Pilots who film, survey or drop small loads need a hand-flown, first-person-view quadcopter on 9-inch propellers. Racing machines of this kind cannot lift the load, and camera drones cost too much to crash. Pilots carry it in a flat case, strap on battery and load, and repair it in the field with hand tools.

The maker is a small builder of radio-controlled aircraft. It can pay for small moulds, but not for one the size of the airframe, and assembly is by hand.

Spares must interchange:
- Circuit boards on M3 screws in a 30.5 mm square.
- Motor feet with four M3 screws on a 19 mm circle.
- Three-blade propellers on M5 shafts.
- A 19 mm wide camera with M2 side screws.
- An RP-SMA video antenna.
- An XT60 battery plug.

| Need | Target or limit |
|---|---|
| Volume | 5,000 a year |
| Payload | 2.5 kg, plus a 1.15 kg battery |
| Supply | six cells, 22.2 V nominal, 25.2 V full |
| Full thrust | at least 1.8 times the loaded weight, in bursts of 8 s |
| Mass without battery | at most 850 g |
| Packed size, without propellers, antenna and battery lead | at most 330 x 330 x 60 mm |
| Rise of a motor at full thrust | at most 2 mm |
| Camera tilt, set by hand | level to at least 35 degrees up |
| Weather | dry, down to -10 °C |
| Repair | one broken corner changed without removing the electronics |
| Factory cost without battery | at most 180 US dollars |

**Design reasoning**

**What has to be lifted**

I take 0.85 kg for the aircraft, the most that it may weigh, 1.15 kg for the battery and 2.5 kg for the load. That makes 4.5 kg, or 44 N, so each rotor carries 11 N in a hover. Thrust of 1.8 times the weight means 19.9 N a rotor. I size the structure for 25 N.

The propellers are 228.6 mm across. I put the motors on a 363 mm diagonal, which spaces neighbours 256.7 mm apart and leaves 28 mm between blade tips. With 35 mm motors the aircraft is then 292 mm square, inside the case. The battery and load go on top, because the aircraft stands on its lowest screw heads and has no room underneath.

**Four arms that can break one at a time**

A one-piece X cut from sheet needs a blank about 290 mm square, some 84,000 mm², and one crash scraps it all. Four separate arms of 196.5 x 23 mm need about 18,000 mm². Round tubes would be stiff for their weight, but need a clamp at both ends, eight in all. A moulded shell needs the large tool that the maker cannot pay for. Flat arms win on cost and repair.

Each arm is 20 mm wide and 6 mm thick, held between a main plate and a belly plate of 2.5 mm. Two M3 bolts, 58 mm from the centre, run up into press nuts in the main plate. The root is forked round its board screw, so the arm can leave outwards under the boards.

The bolts and fork have play: 0.3 mm over 36.4 mm becomes about 1 mm at the motor. A flat brace, 12 x 2.5 mm, therefore joins the front and rear motor feet on each side. It holds their spacing while the arm bolts are drawn tight.

At full thrust the bolt section sees 25 N x 123.5 mm = 3,090 N mm. Apart from the holes, 13.6 mm of width remains, so the stress is 3,090 / (13.6 x 6² / 6) = 38 MPa.

All the routed pieces are carbon-epoxy sheet, which bears several times that stress. Phenolic laminate is cheaper, insulates under live boards and takes about 100 MPa in bending. Its stiffness is the trouble. With 7 GPa, the motor would rise 25 x 114.5³ / (3 x 7,000 x 360) = 5 mm, where 2 mm is allowed. In carbon-epoxy of 50 GPa it rises 25 x 114.5³ / (3 x 50,000 x 360) = 0.7 mm. Carbon conducts, so the lowest board stands 5.4 mm clear of the deck. The receiver's dipole lies on the deck with its middle 30 mm, and the last 13 mm at each end pass only 2.7 mm above the rear arms, so its range is to be tested.

**The bay between the plates**

Seven aluminium standoffs, 35 mm long, carry a 2 mm top plate with slots for 20 mm straps. The board screws end 24 mm above the deck, which leaves 11 mm for wires. Two flat side plates stand in slots at the nose and hold the camera. It turns on one pair of M2 screws, while a second pair runs in curved slots, clamps it and ends the travel. The standoffs are turned from bar.

At the tail, a moulded TPU mount is pushed over the last two standoffs and leans the video antenna 30 degrees aft. A rigid bracket would pass every knock on the antenna to its socket.

**Motors**

I choose a 28 x 12 mm stator wound for 1,100 rpm/V. Its torque constant is 9.55 / 1,100 = 8.7 mN m/A, so 25 A gives 0.22 N m continuously and 40 A gives 0.35 N m for 10 s. I estimate 0.17 N m in a loaded hover, and 22.6 N of thrust at 13,700 rpm and peak torque; both are still to be tested. Full throttle takes 13,700 / 1,100 + 40 x 0.1 = 16.5 V, so a sagging battery still has the volts, but below about 22 V the 120 A limit on its current takes some throttle back.

There is no gearing. Two 685 bearings sit in a turned 7075 base. An O-ring under the lower one preloads both with an estimated 30 N, more than the 25 N of thrust, so the shaft's collar should stay on the upper bearing; that margin is thin and is to be tested with aged rubber. If the collar lifts, a spring washer must replace the O-ring.

The bell is also turned from 7075. Aluminium shrinks more than the steel flux ring round it, so frost loosens that press fit. Nominal interference is 0.04 mm; tolerances can take it to 0.015 mm, and 30 K of cooling costs 31.6 x 11e-6 x 30 = 0.010 mm. At worst it stays 0.005 mm tight.

The propellers are moulded in glass-filled nylon, one mould for each hand. Clockwise rotors get left-hand shaft threads, so that drag tightens every nut.

**Current and wires**

With all motors at 40 A, the battery gives 4 x 40 x 16.5 / 22.2 = 119 A. At 25 A and 12.4 V each it gives 56 A. The XT60 plug is rated at 60 A, so the current limit takes the throttle back after 10 s above that.

One four-channel speed controller, 47 x 51 mm, lies lowest, with the flight controller and video transmitter above it. Both controllers sit on silicone grommets. Three 18 AWG leads run along each arm under two ties. The 12 AWG battery leads are tied down over the capacitor, which keeps a pull off the solder, and rise through a notch in the top plate. Camera, receiver, antennas, stators, magnets and bearings are bought.

**Putting it together**

The board screws stand up through the belly plate as pilots for arms and main plate. Motors and braces follow, then the arm bolts are tightened. Boards go on from below upwards, then camera, antenna mount and top plate. Propellers come last.

To change an arm, the pilot cuts its two ties, unscrews the motor and brace, takes out two bolts and pulls. The motor stays soldered. The board nuts still press on the arm's root, so the pull needs a trial.

**Check against the brief**

The model that follows still lacks the drop hook with its socket and supply, and the legs, called for here, and must not be released without them.

- Volume: routing, bar turning and small moulds are usual at 5,000 a year; rates are to be tested, and the hours of hand assembly, with 56 magnets to glue in each aircraft, worked out.
- Payload and thrust: 4 x 22.6 / 44 = 2.05 times the weight, to be tested on the finished frame and with a sagging battery.
- Dropping a load: missed, since one strapped on top cannot fall clear. It needs a hook that clips on under the belly plate and stays shut without current, a socket and supply on the flight controller to open it, and clip-on legs for room; their mass must be worked out, with some 50 g left.
- Bursts: the limit is set at 10 s, but the firmware that applies it is no part of this design. Heat in the motors, board and plug is to be tested, since 119 A is twice the plug's rating. If the plug overheats within 8 s, a second one must share the current.
- Supply: met on ratings; the transistors bear 40 V, the regulators 36 V and the capacitor 35 V, against 25.2 V. The boards' circuits are not drawn, and are to be tested.
- Interchangeable spares: met at five interfaces. The camera plates suit only side screws 7 mm apart, so the buyer must say which cameras count, or the slots be redrawn.
- Mass: open until the hook and legs are weighed. It is 778 g with bare boards; the boards' components add perhaps 20 g.
- Packed size: met, 292 x 292 x 54 mm against 330 x 330 x 60 mm; the antenna socket is the highest point.
- Motor rise: not shown. The arm in carbon-epoxy takes 0.7 mm of the 2 mm. The plates give at its root as well, which is to be worked out and tested; if the whole exceeds 2 mm, they must be thicker.
- Camera tilt: met, 0 to 40 degrees, where 35 are asked.
- Weather: the flux ring's fit is at worst 0.005 mm tight at -10 °C, which the smoothing of turned surfaces can use up; its grip there, and the whole aircraft, are to be tested, and a ring that slips must be bonded too. Motors are open and bearings only shielded, so dust and rain get in.
- Repair: to be tested, for the grip on the root; if it holds, spacers in a wider fork must take the nuts' clamp. A broken motor also needs its leads resoldered, so they need plugs unless the buyer accepts an iron in the field.
- Cost: not costed, so the 180 dollars stay open until parts, moulds and labour are added up. Separate arms, flat sheet and moulded propellers serve it; carbon sheet works against it.

Two more dangers remain. There is no fuse, so only the plug isolates the aircraft. One that blew in flight would drop it, so a new or repaired aircraft must instead be connected first through a current-limiting lead, with its propellers off, to show up a short. The speed controller has no heat sink and relies on the rotors' air, so it must not be loaded on a bench without it. Four heat sensors therefore sit on that board, one for each motor's transistors. Its firmware must warn the pilot in time to land, and only then take the throttle back before the transistors overheat; both temperatures are to be tested.

design.py (build123d, millimetres) builds the pieces and their assembly, and ends with product, the parts list, where each made piece names the folder of its shop programs. Its other words: bodies: what moves as one, the first standing still; joins: how the copies of a body hold; joints: a tree, each at 0 in the pose drawn; holds_by: the pair that keeps a setting, or hand, or load; stops: copies that meet at the end of a range; cables: drawn only; order: each copy with the way it comes from, and how far; show: about six seconds of the product at work; in_place: wound, tied or threaded where it sits; carries: the load of its use; yearly: how many are made in a year; spec: the ratings, loads, sizes and flows of such a product; drives: what moves each axis; tools: tool points with their payload; balances: it walks, flies, swims or balances; tolerances: datums, sizes and fits that matter, by piece. Part 1 of 2:

FILE: design.py
"""9-inch heavy-lift FPV quadcopter: a carbon X frame with side braces, four 2812 outrunners and a three-board stack. The nose points to -y."""
from functools import cache
from math import cos, radians, sin, sqrt

from build123d import *


UP = (Align.CENTER, Align.CENTER, Align.MIN)
DOWN = (Align.CENTER, Align.CENTER, Align.MAX)
SIDES = (1, -1)

# Screws
M2, M3, M5 = 2, 3, 5
M2_PITCH, M3_PITCH, M5_PITCH, TAP_RUN_OUT = 0.4, 0.5, 0.8, 2
M2_CLEAR, M3_CLEAR = 2.2, 3.2
HEAD_D, HEAD_H = 5.7, 1.65  # M3 button head
NUT_AF, NUT_H, LOCK_NUT_H = 5.5, 2.4, 4
PRESS_NUT_H = 1.5  # hexagon press nut M3
PRESS_NUT_HOLE, PRESS_NUT_SHANK, PRESS_NUT_GRIP = 4.2, 2, 0.04  # its knurled shank

# Frame levels; the aircraft stands on the screw heads under its belly plate and braces
BELLY_T = BRACE_T = 2.5
ARM_T, MAIN_T, TOP_T, CAMERA_PLATE_T = 6, 2.5, 2, 2
STANDOFF_D, STANDOFF_L, STANDOFF_THREAD, STANDOFF_EDGE = 5, 35, 8, 0.2
Z_BELLY = HEAD_H
Z_ARM = Z_BELLY + BELLY_T
Z_MAIN = Z_ARM + ARM_T
Z_DECK = Z_MAIN + MAIN_T
Z_ROOF = Z_DECK + STANDOFF_L
Z_TOP = Z_ROOF + TOP_T

# Arms and braces; places along an arm count from the middle of the aircraft
DIAGONAL = 363
REACH = DIAGONAL / 2
MOTOR_XY = REACH / sqrt(2)
ARM_W = 20
ARM_ANGLES = (135, 225, 45, 315)  # motors 1 to 4: rear right, front right, rear left, front left
ROOT_START, ROOT_GAP = 5, 0.25  # the four mitred roots meet between the plates
FORK_W = 3.4  # the root is forked round its stack screw, so that an arm slides out with the boards in place
PAD_W, NOSE_W, NOSE_L = 23, 10, 20
BOLT_AT, BOLT_SPREAD = 58, 11
MOTOR_PCD, SHAFT_ROOM = 19, 8  # 19 mm motor foot, 4 x M3
BRACE_W, BRACE_END = 12, 4.5
TIES_AT = (74, 150)
TIE_W, TIE_T, TIE_HEAD = 2.5, 0.8, (4, 3.6, 3.6)

# Main and belly plates
LOBE_END, LOBE_R, WAIST_X, BAY_Y = 67, 7, 24.5, 40
NOSE_Y, TAIL_Y = -82, 83
STACK_PITCH = 30.5  # 30.5 mm flight stack
STANDOFF_X, STANDOFF_MID_Y, STANDOFF_REAR_Y, STANDOFF_FRONT_Y = 11, 29.5, 79, -59
MID_STANDOFFS = [(s * STANDOFF_X, y) for y in (STANDOFF_MID_Y, -STANDOFF_MID_Y) for s in SIDES]
PLAIN_STANDOFFS, REAR_STANDOFFS = MID_STANDOFFS + [(0, STANDOFF_FRONT_Y)], [(s * STANDOFF_X, STANDOFF_REAR_Y) for s in SIDES]
STANDOFFS = REAR_STANDOFFS + PLAIN_STANDOFFS
LEDGE_D, LEDGE_T = 7, 1  # the collar of a rear standoff, under the sleeve of the antenna mount
DRIVER_HOLE = 6  # the belly plate lets a driver through to the standoff screws
BELLY_WINDOW = 12
DECK_SLOTS = [(s * 8.5, 57, 14, 3.5) for s in SIDES]  # x, y, length, width
ARM_EDGE = ARM_W / sqrt(2)  # how far an arm's edge lies off the diagonal, along x or y

# Top plate: the half outline as x, y and corner radius, and the slots as x, y, length and width
TOP_HALF = [(4, -78.5, 8), (8.5, -81, 2), (12.5, -81, 2), (14.5, -77, 2), (14.7, -74.5, 2), (16.8, -72, 2), (15.7, -58, 2), (13.3, -55, 2),
            (13.3, -34, 2), (15.2, -31.5, 2), (17, -4, 1.5), (14.5, -2, 1.5), (14.5, 2, 1.5), (17, 4, 1.5), (15.2, 31.5, 2), (13.3, 34, 2),
            (13.3, 54, 2), (15.7, 57, 2), (16.8, 76, 2), (13.5, 83, 2), (7.8, 83, 2), (5.5, 74.5, 5)]
TOP_SLOTS = [(0, -33.5, 17, 5.5), (0, 1, 14, 4.5), (0, 28.5, 15, 4.5), (0, 55, 20, 5.5)]
STRAP_SLOTS = [(s * STANDOFF_X, t * 15.5, 21, 3) for s in SIDES for t in SIDES]  # for 20 mm battery straps
TOP_EDGE = 0.4  # the rim is chamfered on both faces, so that it cuts neither battery leads nor straps

# Camera and its side plates: 19 mm micro camera, M2 side screws
CAMERA_W, CAMERA_FRONT, CAMERA_BACK, LENS_D, LENS_L, CAMERA_THREAD = 19, 5, 7, 12, 8, 4.5
CAMERA_Y, CAMERA_Z, CAMERA_TILT, TILT_MOST = -79, 32.5, 20, 40
CAMERA_PLATE_X = (CAMERA_W + CAMERA_PLATE_T) / 2
TABS_Y, TAB_L, TAB_PLAY, RELIEF_R, DOG_BONE_R = (-74, -62), 6, 0.1, 1, 0.8
PINCH = 0.08  # the side plates stand so much higher than the standoffs, and the top screws clamp them
Z_FOOT, Z_SHOULDER = Z_DECK - PINCH / 2, Z_ROOF + PINCH / 2
CAMERA_PLATE_NOSE = [(-81.5, Z_SHOULDER, 3), (-90, 42.5, 8), (-93.5, 34, 10), (-92.5, 26, 2), (-85.5, 21.5, 4), (-80.5, Z_FOOT, 0)]
CAMERA_PLATE_BACK = [(-55.5, Z_FOOT, 0), (-55.5, 17, 2), (-60.5, 24, 6), (-60.5, 37, 6), (-55.5, 44, 2), (-55.5, Z_SHOULDER, 0)]
CAMERA_WINDOW = [(-71.5, 38.5, 1.5), (-64, 34, 1.5), (-69.5, 19.5, 1.2)]
TILT_ARM, TILT_SLOT_SPAN = 7, TILT_MOST - 1.6  # a second screw runs in a curved slot, whose ends stop the tilt
M2_WASHER_D, M2_WASHER_T = 5, 0.3  # ISO 7089 M2

# Motor 2812; heights count from the top of the arm
BASE_D, BASE_T, BASE_CHAMFER = 28, 4, 1
BASE_VENT_R, BASE_VENT_W, BASE_VENT_SPAN = 10.5, 4, 26
BEARING_BORE, BEARING_D, BEARING_W, BEARING_RING, BEARING_SHOULDER = 5, 11, 5, 6.9, 9.5  # 685 ZZ
STATOR_D, STATOR_H, STATOR_BORE, STATOR_Z, STATOR_SEAT_D = 28, 12, 14, 8.5, 15.5
STATOR_TOP = STATOR_Z + STATOR_H
BEARING_SEAT = BEARING_D - 0.015  # N7
BEARINGS_Z = (2.5, STATOR_TOP - BEARING_W)
STATOR_PILOT = STATOR_BORE - 0.04  # the stator slips on and is bonded over its whole height with retaining compound
SLOTS, YOKE_D, TOOTH_W, SHOE_T, SLOT_MOUTH, END_TURN = 12, 17, 2.8, 0.9, 1.4, 1.9
POLES, AIR_GAP, MAGNET_SPAN, GLUE = 14, 0.25, 21, 0.03
BELL_D, RING_BORE, RING_Z, RING_H, RING_EDGE, BELL_EDGE = 35, 31.6, 7.5, 15, 0.2, 0.5
RING_TOP = RING_Z + RING_H
SPIGOT_BORE, BELL_UNDER, RIM_TOP, RIM_D, CONE_TOP, SEAT_D, SEAT_Z = 30, 23, 24.2, 32, 26.5, 14, 27
SPOKES, SPOKE_W, WINDOW_IN, WINDOW_OUT, WINDOW_R = 10, 1.6, 8.2, 14.7, 1.2
HUB_BORE, HUB_PRESS, COLLAR_D, HUB_SEAT_TOP = 5.5, 0.03, 6.8, SEAT_Z - 0.2  # reamed bore on a ground seat
SPIGOT_D = RING_BORE + 0.04  # the press fit centres the flux ring
COMB_H, COMB_SPAN = 2.5, MAGNET_SPAN + 0.4  # the spigot ends in a comb, whose teeth stand between the magnets
COMB_Z = STATOR_TOP - COMB_H
SERRATIONS, SERRATION_DEPTH = 18, 0.3  # radial vees in the seat grip the propeller's hub
PUTTY_T, PUTTY_SPAN = 1.2, 35  # the balancing machine gives each dab its own place and size
ORING_CORD, ORING_SQUEEZE = 1, 0.2  # O-ring 5 x 1, NBR 90 Shore A: it preloads both bearings with about 30 N
SHAFT_FOOT = BEARINGS_Z[0] - ORING_CORD + ORING_SQUEEZE  # the retaining washer seats on the shaft's end, so the screw's force misses the balls
SHAFT_D, SHAFT_TOP, SHAFT_THREAD, SHAFT_TAP, TIP_CHAMFER = 4.99, 42.5, 8.5, 6.5, 0.5  # M5 propeller shaft
RELIEF_D, RELIEF_W = 3.9, 1.5  # thread run-out
LEAD_IN = 0.3
WASHER_D, WASHER_T = 7, 0.5  # ISO 7089 M3

# Propeller 9 x 4.5, three blades
PROP_R, BLADES, HUB_D, HUB_H, PROP_BORE = 114.3, 3, 16.5, 8, 5.05
PITCH_LINE, DRAFT, ROOT_R, EDGE_LAND = 5.8, 1.5, 0.5, 0.6  # blunt blade edges
POCKETS, POCKET_AT, POCKET_D, POCKET_DEPTH = 9, 5.4, 2.6, 5.5  # cored from below
# radius, leading edge y, trailing edge y, leading edge over the pitch line, fall to the trailing edge, thickness, camber
BLADE = [(5, 4.8, -4.7, 0.6, 3.8, 3.5, 0.1), (15, 8.3, -8.4, 2.1, 7.4, 3.1, 0.7), (25, 10.1, -9.7, 3.7, 9.6, 2.7, 1.1), (35, 11.1, -9.2, 4.5, 9.4, 2.3, 1.2),
         (45, 11.6, -7.9, 4.6, 7.8, 2.0, 1.2), (55, 11.8, -6.6, 4.5, 6.1, 1.8, 1.1), (65, 11.6, -5.5, 4.4, 4.8, 1.7, 1.0), (75, 11.0, -4.6, 4.2, 3.8, 1.5, 0.8),
         (85, 10.0, -3.8, 4.0, 2.9, 1.4, 0.7), (95, 8.5, -3.1, 3.8, 2.2, 1.3, 0.5), (105, 6.4, -2.6, 3.5, 1.6, 1.1, 0.4), (115, 3.6, -2.2, 3.2, 0.9, 1.0, 0.2)]
BLADE_TIP = [(0, -20, 0), (PROP_R, -20, 0), (PROP_R, 2.2, 5), (PROP_R - 20, 20, 0), (0, 20, 0)]
BLADE_ANGLES = (29, 87, 15, 82)
CLOCKWISE = (True, False, False, True)
FLANGE_D, FLANGE_T, PROP_NUT_AF, PROP_NUT_H, PROP_NUT_INSERT = 11.8, 1, 8, 5.8, 1.5  # low M5 flange nut with a nylon insert

# Board stack
BOARD_T, GROMMET_HOLE, GROMMET_D, GROMMET_FLANGE = 1.6, 4, 6, 3  # the flanges are 3.3 before the lock nuts squeeze them
GROMMET_H = 2 * GROMMET_FLANGE + BOARD_T
Z_STACK = Z_DECK + NUT_H
Z_ESC = Z_STACK + GROMMET_FLANGE
Z_FC = Z_ESC + GROMMET_H
ESC_W, ESC_L, FC_W, FC_L, BOARD_R = 47, 51, 38, 38, 3
PHASE_X, PHASE_PITCH, PHASE_HOLE = 21.7, 6, 1.8
PHASES_Y = [(k + 0.5) * PHASE_PITCH for k in range(3)]
BATTERY_PAD, BATTERY_HOLE = (4.2, 20.2), 3.6
SENSOR_SIZE, SENSOR_AT = (2, 1.25, 0.8), (16, 6)  # 0805 thermistors, one for each bridge
CAP_D, CAP_L, CAP_Y, CAP_PITCH, CAP_LEG, CAP_LEG_L, CAP_HOLE, CAP_PAD_Y = 10, 20, 32.8, 5, 0.8, 1.5, 1.1, 24
CAP_TIE_Y = CAP_Y + CAP_L / 2
SOCKET_DEPTH, SOCKET_H, PLUG_H, PLUG_IN, PLUG_OUT, PIN_PITCH = 4.25, 2.9, 1.9, 3, 2, 1  # JST SH, side entry
PLUG_Z = BOARD_T + SOCKET_H / 2
LINK_X, CAMERA_SOCKET_X, REAR_SOCKET_X, SOCKET_SETBACK, PLUG_GRIP = 3, -6.5, 5, 0.75, 0.04
ESC_MOUTH, FC_MOUTH = ESC_L / 2 - SOCKET_SETBACK, FC_L / 2 - SOCKET_SETBACK
# ways, x and y of the mouth, the board's top, and the way it faces; each unit has a number of ways of its own
SOCKETS = {"esc link": (8, LINK_X, -ESC_MOUTH, Z_ESC + BOARD_T, -1), "fc link": (8, LINK_X, -FC_MOUTH, Z_FC + BOARD_T, -1),
           "camera": (3, CAMERA_SOCKET_X, -FC_MOUTH, Z_FC + BOARD_T, -1),
           "video": (6, -REAR_SOCKET_X, FC_MOUTH, Z_FC + BOARD_T, 1), "radio": (4, REAR_SOCKET_X, FC_MOUTH, Z_FC + BOARD_T, 1)}

# Radio units
VTX_W, VTX_T, VTX_CAN = 36, 1, (22, 20, 3.2)  # third board of the stack
Z_VTX = Z_STACK + 2 * GROMMET_H + WASHER_T
RX_SIZE, RX_Y, TAPE_SIZE = (11, 18, 3.4), 62.5, (9, 16, 1)
Z_TAPE = Z_DECK + TAPE_SIZE[2]
Z_CAP = Z_TAPE + CAP_D / 2
DIPOLE_Y, DIPOLE_SPAN, DIPOLE_D, DIPOLE_SLEEVE, DIPOLE_WIRE, DIPOLE_TIP = 74.8, 148, 3.2, 38, 1.5, 12
DIPOLE_TIE_X, TIE_SLOT = 4.5, (4.6, 1.8)
MOUNT_H, SLEEVE_D, CHEEK_IN, CHEEK_T, MOUNT_END_Y, CHEEK_NOTCH = 10, 8, 8, 4, 93.5, (87, 2)
SLEEVE_BORE = STANDOFF_D - 0.25  # stretched over the standoffs
SHELF_Y, SHELF_DROP, SHELF_T, SHELF_FROM, SHELF_TO, SMA_LEAN = 86, 2.7, 2.5, 81.2, 92.8, 30
SHELF_DRAFT = 4  # the front face of the shelf leans, since the mould shuts on it across the pocket
SMA_HEX_T = 3  # the socket's hexagon lies in a pocket under the shelf, which keeps it from turning
SMA_D, SMA_HOLE, SMA_AF, SMA_NUT_T, SMA_L, SMA_PLUG_Z, SMA_PLUG_L = 6.35, 6.5, 8, 2, 8, 3, 11  # RP-SMA, 1/4-36
ANTENNA_L, STEM_D, STEM_BEND, STEM_R, ANTENNA_CAP_D, ANTENNA_CAP_L = 158, 3.3, 13, 150, 13, 15
XT60_SIZE, XT60_WALL, XT60_DEPTH, XT60_PITCH, XT60_PIN = (15.8, 8.2, 16), 0.8, 8, 7.2, 3.5  # XT60, male
XT60_AT, XT60_LEAN, XT60_ROLL = (-7.5, 109, 96), 36, -9
PHASE_WIRE, BATTERY_WIRE, CAP_WIRE, SIGNAL_WIRE, SHRINK_T = 2.3, 4.2, 1.8, 0.8, 0.2  # 18, 12, 20 and 30 AWG silicone wire, and heat-shrink


def polar(angle, along, across=0):
    """A place on the arm that points at this angle."""
    a = radians(angle)
    return along * cos(a) - across * sin(a), along * sin(a) + across * cos(a)


ARM_BOLTS = [polar(a, BOLT_AT, s * BOLT_SPREAD / 2) for a in ARM_ANGLES for s in SIDES]
STACK_SCREWS = [(s * STACK_PITCH / 2, t * STACK_PITCH / 2) for s in SIDES for t in SIDES]
MOTOR_HOLES = [polar(45 + 90 * k, MOTOR_PCD / 2) for k in range(4)]
TABS = [(s * CAMERA_PLATE_X, y) for s in SIDES for y in TABS_Y]
PHASE_PADS = [(s * PHASE_X, t * y) for s in SIDES for t in SIDES for y in PHASES_Y]
HEAT_SENSORS = [(s * SENSOR_AT[0], t * SENSOR_AT[1]) for s in SIDES for t in SIDES]


def outline(corners):
    """A face from corners given as x, y and radius."""
    with BuildSketch(mode=Mode.PRIVATE) as sketch:
        with BuildLine():
            FilletPolyline([c[:2] for c in corners], radius=[c[2] for c in corners], close=True)
        make_face()
    face = sketch.face()
    return face if face.normal_at().Z > 0 else -face


def both_sides(half):
    return half + [(-x, y, r) for x, y, r in reversed(half)]


def slots(rows):
    """Slots along y, from x, y, length and width."""
    return [Pos(x, y) * SlotOverall(length, width, rotation=90, mode=Mode.PRIVATE) for x, y, length, width in rows]


def tab_slot():
    """Its corners are relieved sideways, so that a square tab bears on both ends."""
    width, length = CAMERA_PLATE_T + TAB_PLAY, TAB_L + TAB_PLAY
    with BuildSketch(mode=Mode.PRIVATE) as slot:
        Rectangle(width, length)
        with GridLocations(width, length - 2 * DOG_BONE_R, 2, 2):
            Circle(DOG_BONE_R)
    return slot.sketch


def curved_slot(radius, span, width):
    """A slot round the origin, with its middle on +x."""
    with BuildSketch(mode=Mode.PRIVATE) as slot:
        SlotArc(Edge.make_circle(radius, start_angle=-span / 2, end_angle=span / 2), width)
    return slot.sketch


def turned(profile):
    """A half section in the XZ plane, from radius and height."""
    return Plane.XZ * outline([(r, z, 0) for r, z in profile])


def lobes():
    """One side of the lobed centre, from front to rear."""
    rear = [(WAIST_X, WAIST_X - ARM_EDGE, 4), (*polar(45, LOBE_END, -ARM_W / 2), LOBE_R), (*polar(45, LOBE_END, ARM_W / 2), LOBE_R), (BAY_Y - ARM_EDGE, BAY_Y, 8)]
    return [(x, -y, r) for x, y, r in reversed(rear)] + rear


# Frame

def make_arm():
    half = [(STACK_PITCH / sqrt(2) + FORK_W / 2, FORK_W / 2, FORK_W / 2 - 0.1), (ROOT_START, FORK_W / 2, 1),
            (ROOT_START, ROOT_START - ROOT_GAP, 1), (ARM_W / 2 + ROOT_GAP, ARM_W / 2, 1), (REACH - 14, ARM_W / 2, 10), (REACH - 9, PAD_W / 2, 6),
            (REACH + 9, PAD_W / 2, 4), (REACH + 12, NOSE_W / 2 + 0.5, 2), (REACH + NOSE_L, NOSE_W / 2, 4)]
    with BuildPart() as arm:
        with BuildSketch():
            add(outline(half + [(x, -y, r) for x, y, r in reversed(half)]))
        extrude(amount=ARM_T)
        with Locations(*[(BOLT_AT, s * BOLT_SPREAD / 2) for s in SIDES], *[(REACH + x, y) for x, y in MOTOR_HOLES]):
            Hole(M3_CLEAR / 2)
        with Locations((REACH, 0)):
            Hole(SHAFT_ROOM / 2)
    return arm.part


def make_side_brace():
    with BuildPart() as brace:
        with BuildSketch():
            RectangleRounded(BRACE_W, 2 * (MOTOR_XY + BRACE_END) + MOTOR_PCD, BRACE_END)
        extrude(amount=BRACE_T)
        with Locations(*[(0, s * MOTOR_XY + t * MOTOR_PCD / 2) for s in SIDES for t in SIDES]):
            Hole(M3_CLEAR / 2)
        with Locations(*[(0, s * MOTOR_XY) for s in SIDES]):
            Hole(DRIVER_HOLE / 2)  # reaches the rotor's retaining screw
    return brace.part


def make_main_plate():
    tab = tab_slot()
    nose = [(4, NOSE_Y + 2.5, 6), (7.5, NOSE_Y, 2), (14, NOSE_Y, 3), (14.5, -BAY_Y, 6)]
    tail = [(16, BAY_Y, 6), (14.5, TAIL_Y, 3.5)]
    with BuildPart() as plate:
        with BuildSketch():
            add(outline(both_sides(nose + lobes() + tail)))
            add(slots(DECK_SLOTS), mode=Mode.SUBTRACT)
            with Locations(*TABS):
                add(tab, mode=Mode.SUBTRACT)
            with Locations(*[(s * (CAP_D + TIE_SLOT[1]) / 2, CAP_TIE_Y) for s in SIDES]):
                SlotOverall(*TIE_SLOT, rotation=90, mode=Mode.SUBTRACT)
            with Locations(*[(s * DIPOLE_TIE_X, DIPOLE_Y + t * (DIPOLE_D + TIE_SLOT[1]) / 2) for s in SIDES for t in SIDES]):
                SlotOverall(*TIE_SLOT, mode=Mode.SUBTRACT)
        extrude(amount=MAIN_T)
        with Locations(*STACK_SCREWS, *STANDOFFS):
            Hole(M3_CLEAR / 2)
        with Locations(*ARM_BOLTS):
            Hole(PRESS_NUT_HOLE / 2)
    return plate.part


def make_belly_plate():
    with BuildPart() as plate:
        with BuildSketch():
            add(outline(both_sides(lobes())))
        extrude(amount=BELLY_T)
        with Locations(*ARM_BOLTS, *STACK_SCREWS):
            Hole(M3_CLEAR / 2)
        with Locations(*MID_STANDOFFS):
            Hole(DRIVER_HOLE / 2)
        Hole(BELLY_WINDOW / 2)
    return plate.part


def top_outline():
    return outline(both_sides(TOP_HALF))


def make_top_plate():
    tab = tab_slot()
    with BuildPart() as plate:
        extrude(top_outline(), amount=TOP_T)
        chamfer(plate.edges().filter_by(Plane.XY), TOP_EDGE)
        with BuildSketch():
            add(slots(TOP_SLOTS + STRAP_SLOTS))
            with Locations(*TABS):
                add(tab)
        extrude(amount=TOP_T, mode=Mode.SUBTRACT)
        with Locations(*STANDOFFS):
            Hole(M3_CLEAR / 2)
    return plate.part


def make_camera_plate():
    """Drawn flat: x runs aft and y up."""
    with BuildPart() as plate:
        with BuildSketch():
            add(outline(CAMERA_PLATE_NOSE + CAMERA_PLATE_BACK))
            with Locations(*[(at, (Z_MAIN + Z_DECK) / 2) for at in TABS_Y]):
                Rectangle(TAB_L, MAIN_T)
            with Locations(*[(at, (Z_ROOF + Z_TOP) / 2) for at in TABS_Y]):
                Rectangle(TAB_L, TOP_T)
            with Locations(*[(at + s * (TAB_L / 2 + RELIEF_R), level) for at in TABS_Y for s in SIDES for level in (Z_FOOT, Z_SHOULDER)]):
                Circle(RELIEF_R, mode=Mode.SUBTRACT)  # reliefs let the shoulders seat
            add(outline(CAMERA_WINDOW), mode=Mode.SUBTRACT)
            with Locations(Location((CAMERA_Y, CAMERA_Z), -90 - TILT_MOST / 2)):
                add(curved_slot(TILT_ARM, TILT_SLOT_SPAN, M2_CLEAR), mode=Mode.SUBTRACT)
        extrude(amount=CAMERA_PLATE_T)
        with Locations((CAMERA_Y, CAMERA_Z)):
            Hole(M2_CLEAR / 2)
    return plate.part


def make_standoff():
    with BuildPart() as post:
        Cylinder(STANDOFF_D / 2, STANDOFF_L, align=UP)
        chamfer(post.edges().filter_by(GeomType.CIRCLE), STANDOFF_EDGE)
        with Locations(Plane.XY.offset(STANDOFF_L), -Plane.XY):
            Hole(M3 / 2, STANDOFF_THREAD)
            Hole((M3 - M3_PITCH) / 2, STANDOFF_THREAD + TAP_RUN_OUT)
    return post.part


def make_rear_standoff():
    """The antenna mount is shut in between the collar and the top plate."""
    with BuildPart() as post:
        add(make_standoff())
        with Locations((0, 0, STANDOFF_L - MOUNT_H)):
            Cylinder(LEDGE_D / 2, LEDGE_T, align=DOWN)
    return post.part


SHELF = Plane((0, SHELF_Y, MOUNT_H - SHELF_DROP), (1, 0, 0), (0, sin(radians(SMA_LEAN)), cos(radians(SMA_LEAN))))
SHELF_FRONT = Plane((0, SHELF_FROM, MOUNT_H), (1, 0, 0), (0, -cos(radians(SHELF_DRAFT)), sin(radians(SHELF_DRAFT))))


def make_antenna_mount():
    """Two sleeves on the rear standoffs, and a slanted shelf for the antenna socket between their cheeks."""
    with BuildPart() as shelf:
        with BuildSketch(SHELF):
            Rectangle(2 * CHEEK_IN + CHEEK_T, 2 * MOUNT_H)
        extrude(amount=-SHELF_T - SMA_HEX_T)
        with BuildSketch():
            with Locations((0, SHELF_TO)):
                Rectangle(4 * CHEEK_IN, 2 * MOUNT_H, align=(Align.CENTER, Align.MAX))
        extrude(amount=MOUNT_H, taper=1, mode=Mode.INTERSECT)
        split(bisect_by=SHELF_FRONT, keep=Keep.BOTTOM)
    with BuildPart() as mount:
        for s in SIDES:
            with BuildSketch():
                with Locations((s * STANDOFF_X, STANDOFF_REAR_Y)):
                    Circle(SLEEVE_D / 2)
                with Locations((s * (CHEEK_IN + CHEEK_T / 2), (STANDOFF_REAR_Y + MOUNT_END_Y) / 2)):
                    RectangleRounded(CHEEK_T, MOUNT_END_Y - STANDOFF_REAR_Y, 0.8)
            extrude(amount=MOUNT_H, taper=1)
        add(shelf.part)
        with Locations(*REAR_STANDOFFS):
            Hole(SLEEVE_BORE / 2)
            Cone(STANDOFF_D / 2 + LEAD_IN, SLEEVE_BORE / 2, 2 * LEAD_IN, align=UP, mode=Mode.SUBTRACT)
        with Locations(*[(s * (CHEEK_IN + CHEEK_T), CHEEK_NOTCH[0]) for s in SIDES]):
            Cone(CHEEK_NOTCH[1] / 2 - 0.2, CHEEK_NOTCH[1] / 2, MOUNT_H, align=UP, mode=Mode.SUBTRACT)
        with Locations(SHELF):
            Hole(SMA_HOLE / 2, SHELF_T + 1)
        with BuildSketch(SHELF.offset(-SHELF_T)):
            RegularPolygon(SMA_AF / 2, 6, major_radius=False, rotation=30)
        extrude(amount=-SMA_HEX_T - 1, mode=Mode.SUBTRACT)
    return mount.part


# Motor

def make_motor_base():
    pilot, bore, shoulder = STATOR_PILOT / 2, BEARING_SEAT / 2, BEARING_SHOULDER / 2
    with BuildPart() as base:
        revolve(turned([(bore + LEAD_IN, 0), (BASE_D / 2, 0), (BASE_D / 2, BASE_T - BASE_CHAMFER), (BASE_D / 2 - BASE_CHAMFER, BASE_T), (STATOR_SEAT_D / 2, BASE_T),
                        (STATOR_SEAT_D / 2, STATOR_Z), (pilot, STATOR_Z), (pilot, STATOR_TOP - LEAD_IN), (pilot - LEAD_IN, STATOR_TOP), (bore + LEAD_IN, STATOR_TOP),
                        (bore, STATOR_TOP - LEAD_IN), (bore, BEARINGS_Z[1]), (shoulder, BEARINGS_Z[1]), (shoulder, BEARINGS_Z[0] + BEARING_W),
                        (bore, BEARINGS_Z[0] + BEARING_W), (bore, LEAD_IN)]))
        with Locations(*MOTOR_HOLES):
            Cylinder(M3 / 2, BASE_T, align=UP, mode=Mode.SUBTRACT)
        with BuildSketch():
            with PolarLocations(0, 4):
                add(curved_slot(BASE_VENT_R, BASE_VENT_SPAN, BASE_VENT_W))
        extrude(amount=BASE_T, mode=Mode.SUBTRACT)
    return base.part


def bell_window():
    with BuildSketch(mode=Mode.PRIVATE) as window:
        Circle(WINDOW_OUT)
        Circle(WINDOW_IN, mode=Mode.SUBTRACT)
        apex = SPOKE_W / 2 / sin(radians(180 / SPOKES))
        with Locations((apex, 0)):
            Polygon((0, 0), polar(-180 / SPOKES, BELL_D), polar(180 / SPOKES, BELL_D), align=None, mode=Mode.INTERSECT)
        fillet(window.vertices(), WINDOW_R)
    return window.sketch


def comb_gap():
    """The room for one magnet between two teeth of the comb; it runs out on both sides of the spigot."""
    half = [(*polar(COMB_SPAN / 2, r), 2.1) for r in (SPIGOT_BORE / 2 - 2.5, SPIGOT_D / 2 + 3)]
    return outline(half + [(x, -y, r) for x, y, r in reversed(half)])


def make_bell():
    bore, spigot, gap = HUB_BORE / 2, SPIGOT_D / 2, comb_gap()
    with BuildPart() as vee:
        with BuildSketch(Plane.YZ):
            with Locations((0, SEAT_Z + SERRATION_DEPTH)):
                RegularPolygon(2 * SERRATION_DEPTH, 4)
        extrude(amount=SEAT_D / 2 + 1)
    with BuildPart() as bell:
        revolve(turned([(bore, BELL_UNDER + LEAD_IN), (bore + LEAD_IN, BELL_UNDER), (SPIGOT_BORE / 2, BELL_UNDER), (SPIGOT_BORE / 2, COMB_Z), (spigot - LEAD_IN, COMB_Z),
                        (spigot, COMB_Z + LEAD_IN), (spigot, RING_TOP), (BELL_D / 2, RING_TOP), (BELL_D / 2, RIM_TOP - BELL_EDGE), (BELL_D / 2 - BELL_EDGE, RIM_TOP),
                        (RIM_D / 2, RIM_TOP), (SEAT_D / 2 + SEAT_Z - CONE_TOP, CONE_TOP), (SEAT_D / 2, SEAT_Z), (bore, SEAT_Z)]))
        with BuildSketch(Plane.XY.offset(BELL_UNDER)):
            with PolarLocations(0, SPOKES):
                add(bell_window())
        extrude(amount=SEAT_Z - BELL_UNDER, mode=Mode.SUBTRACT)
        with BuildSketch(Plane.XY.offset(COMB_Z)):
            with PolarLocations(0, POLES):
                add(gap)
        extrude(amount=COMB_H, mode=Mode.SUBTRACT)
        with PolarLocations(0, SERRATIONS):
            add(vee.part, mode=Mode.SUBTRACT)
    return bell.part


def make_flux_ring():
    with BuildPart() as ring:
        with Locations((0, 0, RING_Z)):
            Cylinder(BELL_D / 2, RING_H, align=UP)
            Cylinder(RING_BORE / 2, RING_H, align=UP, mode=Mode.SUBTRACT)
        chamfer(ring.edges().filter_by(GeomType.CIRCLE), RING_EDGE)
    return ring.part


def make_motor_shaft():
    """The collar rests on the upper bearing and takes the pull of the propeller nut."""
    r, seat, foot, thread = SHAFT_D / 2, (HUB_BORE + HUB_PRESS) / 2, SHAFT_FOOT, SHAFT_TOP - SHAFT_THREAD
    with BuildPart() as shaft:
        revolve(turned([(0, foot), (r - LEAD_IN, foot), (r, foot + LEAD_IN), (r, STATOR_TOP), (COLLAR_D / 2, STATOR_TOP), (COLLAR_D / 2, BELL_UNDER), (seat, BELL_UNDER),
                        (seat, HUB_SEAT_TOP - seat + r), (r, HUB_SEAT_TOP), (r, thread - RELIEF_W), (RELIEF_D / 2, thread - RELIEF_W), (RELIEF_D / 2, thread), (r, thread),
                        (r, SHAFT_TOP - TIP_CHAMFER), (r - TIP_CHAMFER, SHAFT_TOP), (0, SHAFT_TOP)]))
        with Locations((0, 0, foot)):
            Cylinder(M3 / 2, SHAFT_TAP, align=UP, mode=Mode.SUBTRACT)
            Cylinder((M3 - M3_PITCH) / 2, SHAFT_TAP + TAP_RUN_OUT, align=UP, mode=Mode.SUBTRACT)
    return shaft.part


def make_stator():
    with BuildPart() as core:
        with BuildSketch(Plane.XY.offset(STATOR_Z)):
            Circle(STATOR_D / 2)
            Circle(STATOR_D / 2 - SHOE_T, mode=Mode.SUBTRACT)
            with PolarLocations(STATOR_D / 2, SLOTS, 180 / SLOTS):
                Rectangle(4 * SHOE_T, SLOT_MOUTH, mode=Mode.SUBTRACT)
            with PolarLocations((YOKE_D + STATOR_D) / 4 - SHOE_T / 2, SLOTS):
                Rectangle((STATOR_D - YOKE_D) / 2, TOOTH_W)
            Circle(YOKE_D / 2)
            Circle(STATOR_BORE / 2, mode=Mode.SUBTRACT)
        extrude(amount=STATOR_H)
        chamfer(core.edges().filter_by(GeomType.CIRCLE).filter_by(lambda e: e.radius < YOKE_D / 2 - 1), LEAD_IN)
    return core.part


def make_winding():
    """Twelve coils, linked under the stator."""
    inner, outer = YOKE_D / 2 + 0.2, STATOR_D / 2 - SHOE_T - 0.5
    with BuildPart() as coil:
        for r, turn in ((inner, END_TURN - 0.6), (outer, END_TURN)):
            with BuildSketch(Plane.YZ.offset(r)):
                with Locations((0, STATOR_Z + STATOR_H / 2)):
                    RectangleRounded(r / 2, STATOR_H + 2 * turn, r / 6)
        loft()
        with Locations((0, 0, STATOR_Z)):
            Box(STATOR_D, TOOTH_W, STATOR_H, align=UP, mode=Mode.SUBTRACT)
    with BuildPart() as winding:
        with PolarLocations(0, SLOTS):
            add(coil.part)
        with Locations((0, 0, STATOR_Z - END_TURN)):
            Cylinder(inner + 2, 1, align=UP)
            Cylinder(inner + 1, 1, align=UP, mode=Mode.SUBTRACT)
    return winding.part


def make_magnet():
    inner, outer = STATOR_D / 2 + AIR_GAP, RING_BORE / 2 - GLUE
    with BuildPart() as magnet:
        revolve(turned([(inner, STATOR_Z), (outer, STATOR_Z), (outer, STATOR_TOP), (inner, STATOR_TOP)]), revolution_arc=MAGNET_SPAN)
    return magnet.part


def make_balancing_putty():
    """A dab in the corner between the ends of the magnets and the lip of the flux ring."""
    outer, foot = RING_BORE / 2, RING_Z + RING_EDGE
    with BuildPart() as putty:
        revolve(turned([(outer - PUTTY_T / 2, foot), (outer, foot), (outer, STATOR_Z), (outer - PUTTY_T, STATOR_Z)]), revolution_arc=PUTTY_SPAN)
    return putty.part


def make_shaft_o_ring():
    with BuildPart() as ring:
        Torus((BEARING_BORE + ORING_CORD) / 2, ORING_CORD / 2)
    return ring.part


def tube(outside, bore, height, edge=0):
    with BuildPart() as ring:
        Cylinder(outside / 2, height, align=UP)
        Hole(bore / 2)
        if edge:
            chamfer(ring.edges().filter_by(GeomType.CIRCLE), edge)
    return ring.part


def make_bearing_inner():
    return tube(BEARING_RING, BEARING_BORE, BEARING_W, 0.15)


def make_bearing_outer():
    return tube(BEARING_D, BEARING_RING + 0.4, BEARING_W, 0.15)


# Propeller

def blade_line(row, s):
    """A point of a section's camber line: s is 0 at the leading edge and 1 at the trailing edge."""
    r, lead, trail, rise, fall, _, camber = row
    return Vector(r, lead + s * (trail - lead), PITCH_LINE + rise - s * fall + 4 * camber * s * (1 - s))


def blade_section(row):
    stations = (0, 0.06, 0.18, 0.35, 0.55, 0.78, 1)
    fullness = (0, 0.45, 0.85, 1, 0.85, 0.48, 0)
    half = [Vector(0, 0, EDGE_LAND + (row[5] - EDGE_LAND) * f) / 2 for f in fullness]
    back, face = ([blade_line(row, s) + h * side for s, h in zip(stations, half)] for side in SIDES)
    return Face(Wire([Edge.make_spline(back, parameters=stations), Edge.make_line(back[-1], face[-1]),
                      Edge.make_spline(face[::-1], parameters=[1 - s for s in stations[::-1]]), Edge.make_line(face[0], back[0])]))


@cache
def make_propeller_ccw():
    lean = sin(radians(DRAFT))
    with BuildPart() as blade:
        loft([blade_section(row) for row in BLADE])
        extrude(outline(BLADE_TIP), amount=2 * HUB_H, both=True, mode=Mode.INTERSECT)
    with BuildPart() as propeller:
        revolve(turned([(0, 0), (HUB_D / 2 - lean * PITCH_LINE, 0), (HUB_D / 2, PITCH_LINE), (HUB_D / 2 - lean * (HUB_H - PITCH_LINE), HUB_H), (0, HUB_H)]))
        with PolarLocations(0, BLADES):
            add(blade.part)
        fillet([e for e in propeller.edges().filter_by(GeomType.BSPLINE) if abs(Vector(e.center().X, e.center().Y).length - HUB_D / 2) < 0.4], ROOT_R)
        Hole(PROP_BORE / 2)
        with PolarLocations(POCKET_AT, POCKETS, 180 / POCKETS):
            Cone(POCKET_D / 2, POCKET_D / 2 - lean * POCKET_DEPTH, POCKET_DEPTH, align=UP, mode=Mode.SUBTRACT)
    return propeller.part


def make_propeller_cw():
    with BuildPart() as propeller:
        mirror(make_propeller_ccw(), about=Plane.XZ)
    return propeller.part


# Boards

def make_speed_controller():
    with BuildPart() as board:
        with BuildSketch():
            RectangleRounded(ESC_W, ESC_L, BOARD_R)
        extrude(amount=BOARD_T)
        with Locations(*STACK_SCREWS):
            Hole(GROMMET_HOLE / 2)
        with Locations(*PHASE_PADS):
            Hole(PHASE_HOLE / 2)
        with Locations(*[(s * BATTERY_PAD[0], BATTERY_PAD[1]) for s in SIDES]):
            Hole(BATTERY_HOLE / 2)
        with Locations(*[(s * CAP_PITCH / 2, CAP_PAD_Y) for s in SIDES]):
            Hole(CAP_HOLE / 2)
    return board.part


def make_flight_controller():
    with BuildPart() as board:
        with BuildSketch():
            RectangleRounded(FC_W, FC_L, BOARD_R)
        extrude(amount=BOARD_T)
        with Locations(*STACK_SCREWS):
            Hole(GROMMET_HOLE / 2)
    return board.part


# Bought units

def make_grommet():
    with BuildPart() as grommet:
        add(tube(GROMMET_D, M3, GROMMET_H, 0.3))
        with Locations((0, 0, GROMMET_FLANGE)):
            add(tube(2 * GROMMET_D, GROMMET_HOLE, BOARD_T), mode=Mode.SUBTRACT)
    return grommet.part


def make_capacitor():
    """Lies along +y, with its cropped legs to the front."""
    with BuildPart() as can:
        with BuildSketch(Plane.XZ):
            Circle(CAP_D / 2)
        extrude(amount=-CAP_L)
        fillet(can.edges().filter_by(GeomType.CIRCLE), 0.6)
        with BuildSketch(Plane.XZ):
            with GridLocations(CAP_PITCH, 0, 2, 1):
                Circle(CAP_LEG / 2)
        extrude(amount=CAP_LEG_L)
    return can.part


def make_socket(ways):
    """The mouth is at y = 0 and faces +y."""
    with BuildPart() as socket:
        Box(ways * PIN_PITCH + 2, SOCKET_DEPTH, SOCKET_H, align=(Align.CENTER, Align.MAX, Align.MIN))
        with Locations((0, 0, SOCKET_H / 2)):
            Box(ways * PIN_PITCH + 0.6, 2 * PLUG_IN, PLUG_H, mode=Mode.SUBTRACT)
    return socket.part


def make_plug(ways):
    with BuildPart() as plug:
        with Locations((0, 0, SOCKET_H / 2)):
            Box(ways * PIN_PITCH + 0.6 + PLUG_GRIP, PLUG_IN, PLUG_H + PLUG_GRIP, align=(Align.CENTER, Align.MAX, Align.CENTER))
            Box(ways * PIN_PITCH + 2, PLUG_OUT, SOCKET_H - 0.3, align=(Align.CENTER, Align.MIN, Align.CENTER))
    return plug.part


def make_camera():
    """Looks along -y; the tilt axis is x."""
    with BuildPart() as case:
        with BuildSketch(Plane.XZ.offset(CAMERA_FRONT)):
            RectangleRounded(CAMERA_W, CAMERA_W, 2.5)
        extrude(amount=-CAMERA_FRONT - CAMERA_BACK)
        chamfer(case.faces().sort_by(Axis.Y)[0].edges(), 1)
        with BuildSketch(Plane.XZ.offset(-CAMERA_BACK + 3)):
            RectangleRounded(CAMERA_W + 2, CAMERA_W + 2, 2.5)
            RectangleRounded(CAMERA_W - 0.8, CAMERA_W - 0.8, 2.1, mode=Mode.SUBTRACT)
        extrude(amount=0.5, mode=Mode.SUBTRACT)  # the seam of the back cover
        with BuildSketch(Plane.XZ.offset(CAMERA_FRONT)):
            Circle(LENS_D / 2)
        extrude(amount=LENS_L)
        chamfer(case.faces().sort_by(Axis.Y)[0].edges(), 0.6)
        with Locations(Plane.XZ.offset(CAMERA_FRONT + LENS_L)):
            Hole(LENS_D / 2 - 2, 1.5)
        with Locations(*[Pos(s * CAMERA_W / 2, 0, z) * Rot(0, s * 90, 0) for s in SIDES for z in (0, -TILT_ARM)]):
            Hole(M2 / 2, CAMERA_THREAD)
    return case.part


def make_camera_lens():
    with BuildPart() as lens:
        with BuildSketch(Plane.XZ.offset(CAMERA_FRONT + LENS_L - 1.5)):
            Circle(LENS_D / 2 - 2)
        extrude(amount=1.3)
        fillet(lens.faces().sort_by(Axis.Y)[0].edges(), 1)
    return lens.part


def make_video_transmitter():
    with BuildPart() as board:
        with BuildSketch():
            RectangleRounded(VTX_W, VTX_W, 2)
        extrude(amount=VTX_T)
        with Locations(*STACK_SCREWS):
            Hole(M3_CLEAR / 2)
    return board.part


def block(size, edge):
    with BuildPart() as body:
        Box(*size, align=UP)
        fillet(body.edges().filter_by(Axis.Y), edge)
    return body.part


def make_transmitter_shield():
    return block(VTX_CAN, 0.4)


def make_heat_sensor():
    return block(SENSOR_SIZE, 0.1)


def make_receiver():
    return block(RX_SIZE, 1)


def make_foam_tape():
    with BuildPart() as tape:
        Box(*TAPE_SIZE, align=UP)
    return tape.part


def make_dipole():
    with BuildPart() as dipole:
        Cylinder(DIPOLE_WIRE / 2, DIPOLE_SPAN, rotation=(0, 90, 0))
        Cylinder(DIPOLE_D / 2, DIPOLE_SLEEVE, rotation=(0, 90, 0))
        with Locations(*[(s * (DIPOLE_SPAN - DIPOLE_TIP) / 2, 0) for s in SIDES]):
            Cylinder(DIPOLE_D / 2 - 0.2, DIPOLE_TIP, rotation=(0, 90, 0))
    return dipole.part


def make_antenna_socket():
    """Bulkhead socket; z = 0 is the top of the shelf."""
    with BuildPart() as socket:
        with BuildSketch(Plane.XY.offset(-SHELF_T)):
            RegularPolygon(SMA_AF / 2, 6, major_radius=False, rotation=30)
        extrude(amount=-SMA_HEX_T)
        with Locations((0, 0, -SHELF_T)):
            Cylinder(SMA_D / 2, SHELF_T + SMA_L, align=UP)
            Cylinder(1.6, SMA_HEX_T + 2, align=DOWN)
    return socket.part


def make_antenna_plug():
    with BuildPart() as plug:
        with BuildSketch(Plane.XY.offset(SMA_PLUG_Z)):
            RegularPolygon(SMA_AF / 2, 6, major_radius=False)
        extrude(amount=SMA_PLUG_L / 2)
        with Locations((0, 0, SMA_PLUG_Z)):
            Cylinder(SMA_AF / 2 - 0.4, SMA_PLUG_L, align=UP)
            Cylinder(SMA_D / 2, SMA_L - SMA_PLUG_Z, align=UP, mode=Mode.SUBTRACT)
    return plug.part


def make_video_antenna():
    foot, boot = SMA_PLUG_Z + SMA_PLUG_L, 12
    with BuildPart() as antenna:
        with BuildLine(Plane.YZ) as stem:
            straight = Line((0, foot), (0, foot + boot))
            bend = JernArc(straight @ 1, (0, 1), STEM_R, -STEM_BEND)
            PolarLine((STEM_R * (1 - cos(radians(STEM_BEND))), foot + boot + STEM_R * sin(radians(STEM_BEND))),
                      ANTENNA_L + SMA_PLUG_Z - ANTENNA_CAP_L - foot - boot - bend.length, 90 - STEM_BEND)
        with BuildSketch(Plane.XY.offset(foot)):
            Circle(STEM_D / 2)
        sweep(path=stem.line)
        with Locations((0, 0, foot)):
            Cone(2.6, 2, boot - 1, align=UP)
        end = Plane(stem.vertices().sort_by(Axis.Z)[-1], (1, 0, 0), (0, sin(radians(STEM_BEND)), cos(radians(STEM_BEND))))
        with Locations(end):
            Cylinder(ANTENNA_CAP_D / 4, 3.5, align=DOWN)
            Cylinder(ANTENNA_CAP_D / 2, ANTENNA_CAP_L, align=UP)
        fillet(antenna.edges().filter_by(GeomType.CIRCLE).filter_by(lambda e: e.radius > ANTENNA_CAP_D / 3), 2)
        with BuildSketch(end.offset(ANTENNA_CAP_L - 2.6)):
            Circle(ANTENNA_CAP_D)
            Circle(ANTENNA_CAP_D / 2 - 0.3, mode=Mode.SUBTRACT)
        extrude(amount=0.4, mode=Mode.SUBTRACT)  # the seam of the lid
    return antenna.part


def make_battery_plug():
    width, thick, height = XT60_SIZE
    key = [(width / 2, thick / 2, 0.6), (-width / 2 + 2.6, thick / 2, 0.6), (-width / 2, thick / 2 - 2.6, 0.6)]
    shape = outline(key + [(x, -y, r) for x, y, r in reversed(key)])
    with BuildPart() as plug:
        extrude(shape, amount=height)
        with BuildSketch(Plane.XY.offset(height)):
            offset(shape, -XT60_WALL, kind=Kind.INTERSECTION)
        extrude(amount=-XT60_DEPTH, mode=Mode.SUBTRACT)
        with Locations(*[(0, s * (thick / 2 - XT60_WALL), height) for s in SIDES]):
            Box(1.4, XT60_WALL, XT60_DEPTH, align=DOWN)  # guide ribs
        with BuildSketch(Plane.XZ.offset(thick / 2), Plane.XZ.offset(-thick / 2)):
            with Locations((1, 3.5)), GridLocations(0, 1.4, 1, 3):
                Rectangle(9, 0.7)
        extrude(amount=0.3, both=True, mode=Mode.SUBTRACT)  # grip ribs
        with GridLocations(XT60_PITCH, 0, 2, 1):
            Hole(XT60_PIN / 2)
    return plug.part


def make_battery_pin():
    with BuildPart() as pin:
        Cylinder(XT60_PIN / 2, XT60_SIZE[2] - 1, align=UP)
        fillet(pin.edges().sort_by(Axis.Z)[-1], 0.8)
        with Locations((0, 0, XT60_SIZE[2])):
            for angle in (0, 90):
                Box(0.4, XT60_PIN, XT60_DEPTH - 2, rotation=(0, 0, angle), align=DOWN, mode=Mode.SUBTRACT)
    return pin.part


def cable_tie(bundle, head):
    """A tie drawn round the bundle's corners in the YZ plane, with its head at that place."""
    inside = outline(bundle)
    with BuildPart() as tie:
        with Locations((0, *head)):
            Box(*TIE_HEAD)
        fillet(tie.edges(), 0.5)
        with BuildSketch(Plane.YZ):
            offset(inside, TIE_T)
            add(inside, mode=Mode.SUBTRACT)
        extrude(amount=TIE_W / 2, both=True)
    return tie.part


def make_arm_tie():
    half = [(ARM_W / 2, 0, 0), (ARM_W / 2, ARM_T, 0), (1.5 * PHASE_WIRE + 0.4, ARM_T + PHASE_WIRE + 1.3, 1)]
    return cable_tie(both_sides(half), (ARM_W / 2 + TIE_HEAD[1] / 2 + 0.3, ARM_T - 1.5))


def make_dipole_tie():
    half = [(DIPOLE_D / 2, 0, 0), (DIPOLE_D / 2, MAIN_T + DIPOLE_D, DIPOLE_D / 2 - 0.1)]
    return cable_tie(both_sides(half), (0, -TIE_HEAD[2] / 2 - 0.3))

LEAD_X = BATTERY_WIRE / 2 + 0.05
Z_LEADS = Z_CAP + sqrt((CAP_D + BATTERY_WIRE) ** 2 / 4 - LEAD_X ** 2)  # where the battery leads lie on the capacitor


def make_lead_tie():
    """Binds both battery leads and the capacitor to the main plate."""
    r = BATTERY_WIRE / 2
    half = [(CAP_D / 2, 0, 0), (CAP_D / 2, Z_CAP - Z_MAIN, 0), (LEAD_X + r - 0.1, Z_LEADS + r - Z_MAIN, r)]
    return cable_tie(both_sides(half), (0, -TIE_HEAD[2] / 2 - 0.3))


def make_button_screw(length):
    """ISO 7380 M3."""
    with BuildPart() as screw:
        with BuildSketch(Plane.XZ):
            with BuildLine():
                Polyline((1.15, HEAD_H), (0, HEAD_H), (0, -length), (1.15, -length), (M3 / 2, 0.35 - length), (M3 / 2, 0), (HEAD_D / 2, 0), (HEAD_D / 2, 0.25))
                RadiusArc((HEAD_D / 2, 0.25), (1.15, HEAD_H), -3)
            make_face()
        revolve()
        with BuildSketch(Plane.XY.offset(HEAD_H)):
            RegularPolygon(0.98, 6, major_radius=False)
        extrude(amount=-1.1, mode=Mode.SUBTRACT)
    return screw.part


def make_cap_screw(length):
    """ISO 4762 M2."""
    with BuildPart() as screw:
        Cylinder(1.9, M2, align=UP)
        Cylinder(M2 / 2, length, align=DOWN)
        chamfer(screw.edges().sort_by(Axis.Z)[::len(screw.edges()) - 1], 0.2)
        with BuildSketch(Plane.XY.offset(M2)):
            RegularPolygon(0.75, 6, major_radius=False)
        extrude(amount=-1, mode=Mode.SUBTRACT)
    return screw.part


def make_nut(thread, flats, height, insert=0, flange=0):
    with BuildPart() as nut:
        with BuildSketch():
            RegularPolygon(flats / 2, 6, major_radius=False)
        extrude(amount=height)
        Cone(flats / 2 + 1.7 * height, flats / 2 - 0.05, height, align=UP, mode=Mode.INTERSECT)
        if insert:
            with Locations((0, 0, height)):
                Cone(flats / 2 - 0.15, flats / 2 - 0.55, insert, align=UP)
        if flange:
            revolve(turned([(0, 0), (flange / 2, 0), (flange / 2, FLANGE_T), (flats / 2 - 0.1, FLANGE_T + 0.9), (0, FLANGE_T + 0.9)]))
        Hole(thread / 2)
    return nut.part


def make_press_nut():
    with BuildPart() as nut:
        add(make_nut(M3, NUT_AF, PRESS_NUT_H))
        Cylinder((PRESS_NUT_HOLE + PRESS_NUT_GRIP) / 2, PRESS_NUT_SHANK, align=DOWN)
        chamfer(nut.edges().sort_by(Axis.Z)[0], LEAD_IN)
        Hole(M3 / 2)
    return nut.part


# Places
FLIP = Rot(180, 0, 0)
ARMS = [Pos(0, 0, Z_ARM) * Rot(0, 0, a) for a in ARM_ANGLES]
MOTORS = [arm * Pos(REACH, 0, ARM_T) for arm in ARMS]
ROTORS = [Pos(m.position) * Rot(0, 0, a) for m, a in zip(MOTORS, BLADE_ANGLES)]
CW_ROTORS = [r for r, cw in zip(ROTORS, CLOCKWISE) if cw]
CCW_ROTORS = [r for r, cw in zip(ROTORS, CLOCKWISE) if not cw]
BRACE_SCREWS = [(m.position.X, m.position.Y + s * MOTOR_PCD / 2) for m in MOTORS for s in SIDES]
PAD_SCREWS = [(m.position.X + s * MOTOR_PCD / 2, m.position.Y) for m in MOTORS for s in SIDES]
CAMERA = Pos(0, CAMERA_Y, CAMERA_Z) * Rot(-CAMERA_TILT, 0, 0)
CAMERA_SEATS = [CAMERA * Pos(0, 0, z) * Rot(0, s * 90, 0) * Pos(0, 0, CAMERA_W / 2 + CAMERA_PLATE_T) for s in SIDES for z in (0, -TILT_ARM)]
MOUNT = Pos(0, 0, Z_ROOF - MOUNT_H)
SMA = MOUNT * SHELF.location
XT60 = Pos(XT60_AT) * Rot(-XT60_LEAN, XT60_ROLL, 0)
POLE_PLACES = [r * Rot(0, 0, k * 360 / POLES - MAGNET_SPAN / 2) for r in ROTORS for k in range(POLES)]
PORTS = {name: Pos(x, y, z) * Rot(0, 0, 90 - 90 * way) for name, (_, x, y, z, way) in SOCKETS.items()}


def ports(ways):
    return [PORTS[name] for name, row in SOCKETS.items() if row[0] == ways]


if __name__ == "__main__":
    arm, brace, camera_plate, standoff = make_arm(), make_side_brace(), make_camera_plate(), make_standoff()
    rear_standoff, press_nut, tape = make_rear_standoff(), make_press_nut(), make_foam_tape()
    base, bell, flux_ring, stator, winding, magnet = make_motor_base(), make_bell(), make_flux_ring(), make_stator(), make_winding(), make_magnet()
    left_shaft, right_shaft, south_magnet, putty, o_ring = make_motor_shaft(), make_motor_shaft(), make_magnet(), make_balancing_putty(), make_shaft_o_ring()
    inner_ring, outer_ring, washer = make_bearing_inner(), make_bearing_outer(), tube(WASHER_D, M3_CLEAR, WASHER_T)
    cw, ccw, prop_nut = make_propeller_cw(), make_propeller_ccw(), make_nut(M5, PROP_NUT_AF, PROP_NUT_H - PROP_NUT_INSERT, PROP_NUT_INSERT, FLANGE_D)
    m3 = {length: make_button_screw(length) for length in (6, 8, 10, 12, 35)}
    camera_screw, camera_washer = make_cap_screw(6), tube(M2_WASHER_D, M2_CLEAR, M2_WASHER_T)
    nut, lock_nut = make_nut(M3, NUT_AF, NUT_H), make_nut(M3, NUT_AF, NUT_H, LOCK_NUT_H - NUT_H)
    grommet, sensor, arm_tie, dipole_tie, pin = make_grommet(), make_heat_sensor(), make_arm_tie(), make_dipole_tie(), make_battery_pin()
    socket, plug = {n: make_socket(n) for n in (3, 4, 6, 8)}, {n: make_plug(n) for n in (3, 4, 6, 8)}
    assembly = Compound(children=[
        Pos(0, 0, Z_MAIN) * make_main_plate(),  # Main plate-1
        Pos(0, 0, Z_BELLY) * make_belly_plate(),  # Belly plate-1
        Pos(0, 0, Z_ROOF) * make_top_plate(),  # Top plate-1
        *[place * arm for place in ARMS],  # Arm
        *[Pos(s * MOTOR_XY, 0, Z_ARM - BRACE_T) * brace for s in SIDES],  # Side brace
        *[Plane.YZ.offset(s * CAMERA_PLATE_X - CAMERA_PLATE_T / 2).location * camera_plate for s in SIDES],  # Camera plate
        *[Pos(x, y, Z_DECK) * standoff for x, y in PLAIN_STANDOFFS],  # Standoff
        *[Pos(x, y, Z_DECK) * rear_standoff for x, y in REAR_STANDOFFS],  # Rear standoff
        *[Pos(x, y, Z_MAIN) * FLIP * m3[8] for x, y in STANDOFFS],  # Deck screw
        *[Pos(x, y, Z_TOP) * m3[8] for x, y in STANDOFFS],  # Top screw
        *[Pos(x, y, Z_BELLY) * FLIP * m3[12] for x, y in ARM_BOLTS],  # Arm bolt
        *[Pos(x, y, Z_DECK) * press_nut for x, y in ARM_BOLTS],  # Arm nut
        *[Pos(x, y, Z_BELLY) * FLIP * m3[35] for x, y in STACK_SCREWS],  # Stack screw
        *[Pos(x, y, Z_DECK) * nut for x, y in STACK_SCREWS],  # Stack nut
        *[place * base for place in MOTORS],  # Motor base
        *[place * stator for place in MOTORS],  # Stator
        *[place * winding for place in MOTORS],  # Stator winding
        *[place * Pos(0, 0, z) * outer_ring for place in MOTORS for z in BEARINGS_Z],  # Bearing outer ring
        *[place * Pos(0, 0, z) * inner_ring for place in ROTORS for z in BEARINGS_Z],  # Bearing inner ring
        *[place * left_shaft for place in CW_ROTORS],  # Motor shaft LH
        *[place * right_shaft for place in CCW_ROTORS],  # Motor shaft RH
        *[place * bell for place in ROTORS],  # Bell
        *[place * flux_ring for place in ROTORS],  # Flux ring
        *[place * magnet for place in POLE_PLACES[::2]],  # Magnet
        *[place * south_magnet for place in POLE_PLACES[1::2]],  # South magnet
        *[place * putty for place in ROTORS],  # Balancing putty
        *[place * Pos(0, 0, (SHAFT_FOOT + BEARINGS_Z[0]) / 2) * o_ring for place in ROTORS],  # Shaft O-ring
        *[place * Pos(0, 0, SHAFT_FOOT - WASHER_T) * washer for place in ROTORS],  # Shaft washer
        *[place * Pos(0, 0, SHAFT_FOOT - WASHER_T) * FLIP * m3[6] for place in ROTORS],  # Shaft screw
        *[Pos(x, y, Z_ARM - BRACE_T) * FLIP * m3[12] for x, y in BRACE_SCREWS],  # Brace screw
        *[Pos(x, y, Z_ARM) * FLIP * m3[10] for x, y in PAD_SCREWS],  # Motor screw
        *[place * Pos(0, 0, SEAT_Z) * cw for place in CW_ROTORS],  # Propeller CW
        *[place * Pos(0, 0, SEAT_Z) * ccw for place in CCW_ROTORS],  # Propeller CCW
        *[place * Pos(0, 0, SEAT_Z + HUB_H) * prop_nut for place in CW_ROTORS],  # Silver propeller nut
        *[place * Pos(0, 0, SEAT_Z + HUB_H) * prop_nut for place in CCW_ROTORS],  # Black propeller nut
        Pos(0, 0, Z_ESC) * make_speed_controller(),  # Speed controller-1
        *[Pos(x, y, Z_ESC + BOARD_T) * sensor for x, y in HEAT_SENSORS],  # Heat sensor
        Pos(0, CAP_Y, Z_CAP) * make_capacitor(),  # Capacitor-1
        Pos(0, CAP_TIE_Y, Z_MAIN) * Rot(0, 0, 90) * make_lead_tie(),  # Lead tie-1
        Pos(0, 0, Z_FC) * make_flight_controller(),  # Flight controller-1
        *[Pos(x, y, z - GROMMET_FLANGE) * grommet for z in (Z_ESC, Z_FC) for x, y in STACK_SCREWS],  # Grommet
        *[Pos(x, y, Z_VTX + VTX_T) * lock_nut for x, y in STACK_SCREWS],  # Stack lock nut
        *[place * socket[8] for place in ports(8)],  # Link socket
        *[place * plug[8] for place in ports(8)],  # Link plug
        PORTS["video"] * socket[6],  # Video socket-1
        PORTS["video"] * plug[6],  # Video plug-1
        PORTS["radio"] * socket[4],  # Radio socket-1
        PORTS["radio"] * plug[4],  # Radio plug-1
        PORTS["camera"] * socket[3],  # Camera socket-1
        PORTS["camera"] * plug[3],  # Camera plug-1
        CAMERA * make_camera(),  # Camera-1
        CAMERA * make_camera_lens(),  # Camera lens-1
        *[place * camera_washer for place in CAMERA_SEATS],  # Camera washer
        *[place * Pos(0, 0, M2_WASHER_T) * camera_screw for place in CAMERA_SEATS],  # Camera screw
        *[Pos(x, y, Z_VTX - WASHER_T) * washer for x, y in STACK_SCREWS],  # Transmitter washer
        Pos(0, 0, Z_VTX) * make_video_transmitter(),  # Video transmitter-1
        Pos(0, 0, Z_VTX + VTX_T) * make_transmitter_shield(),  # Transmitter shield-1
        *[Pos(0, y, Z_DECK) * tape for y in (RX_Y, CAP_TIE_Y)],  # Foam tape
        Pos(0, RX_Y, Z_TAPE) * make_receiver(),  # Receiver-1
        Pos(0, DIPOLE_Y, Z_DECK + DIPOLE_D / 2) * make_dipole(),  # Receiver dipole-1
        *[Pos(s * DIPOLE_TIE_X, DIPOLE_Y, Z_MAIN) * dipole_tie for s in SIDES],  # Dipole tie
        *[place * Pos(at, 0) * arm_tie for place in ARMS for at in TIES_AT],  # Arm tie
        MOUNT * make_antenna_mount(),  # Antenna mount-1
        SMA * make_antenna_socket(),  # Antenna socket-1
        SMA * make_nut(SMA_D, SMA_AF, SMA_NUT_T),  # Antenna socket nut-1
        SMA * make_antenna_plug(),  # Antenna plug-1
        SMA * make_video_antenna(),  # Video antenna-1
        XT60 * make_battery_plug(),  # Battery plug-1
        *[XT60 * Pos(s * XT60_PITCH / 2, 0) * pin for s in SIDES],  # Battery plug pin
    ])


def copies(name, count, first=1):
    return [f"{name}-{k}" for k in range(first, first + count)]


def thread(d, pitch, start, end, male=False):
    return {"male": male, "d": d, "pitch": pitch, "from": list(start), "to": list(end)}


WIRE_COLOURS = {"black": "#141416", "red": "#dc2a20", "white": "#e8e8e8", "yellow": "#e8c020", "green": "#2c9a48", "blue": "#2a5cc8", "orange": "#ea7a1c"}


def wire(d, colour, points, start, end, last="frame"):
    """A wire through points; it leaves and arrives along the given directions."""
    points = [Vector(p) for p in points]
    ways = [Vector(start), *((b - a).normalized() + (c - b).normalized() for a, b, c in zip(points, points[1:], points[2:])), Vector(end)]
    bodies = ["frame"] * (len(points) - 1) + [last]
    return {"d": d, "finish": f"{WIRE_COLOURS[colour]} plastic", "through": [[body, list(p), list(w.normalized())] for body, p, w in zip(bodies, points, ways)]}
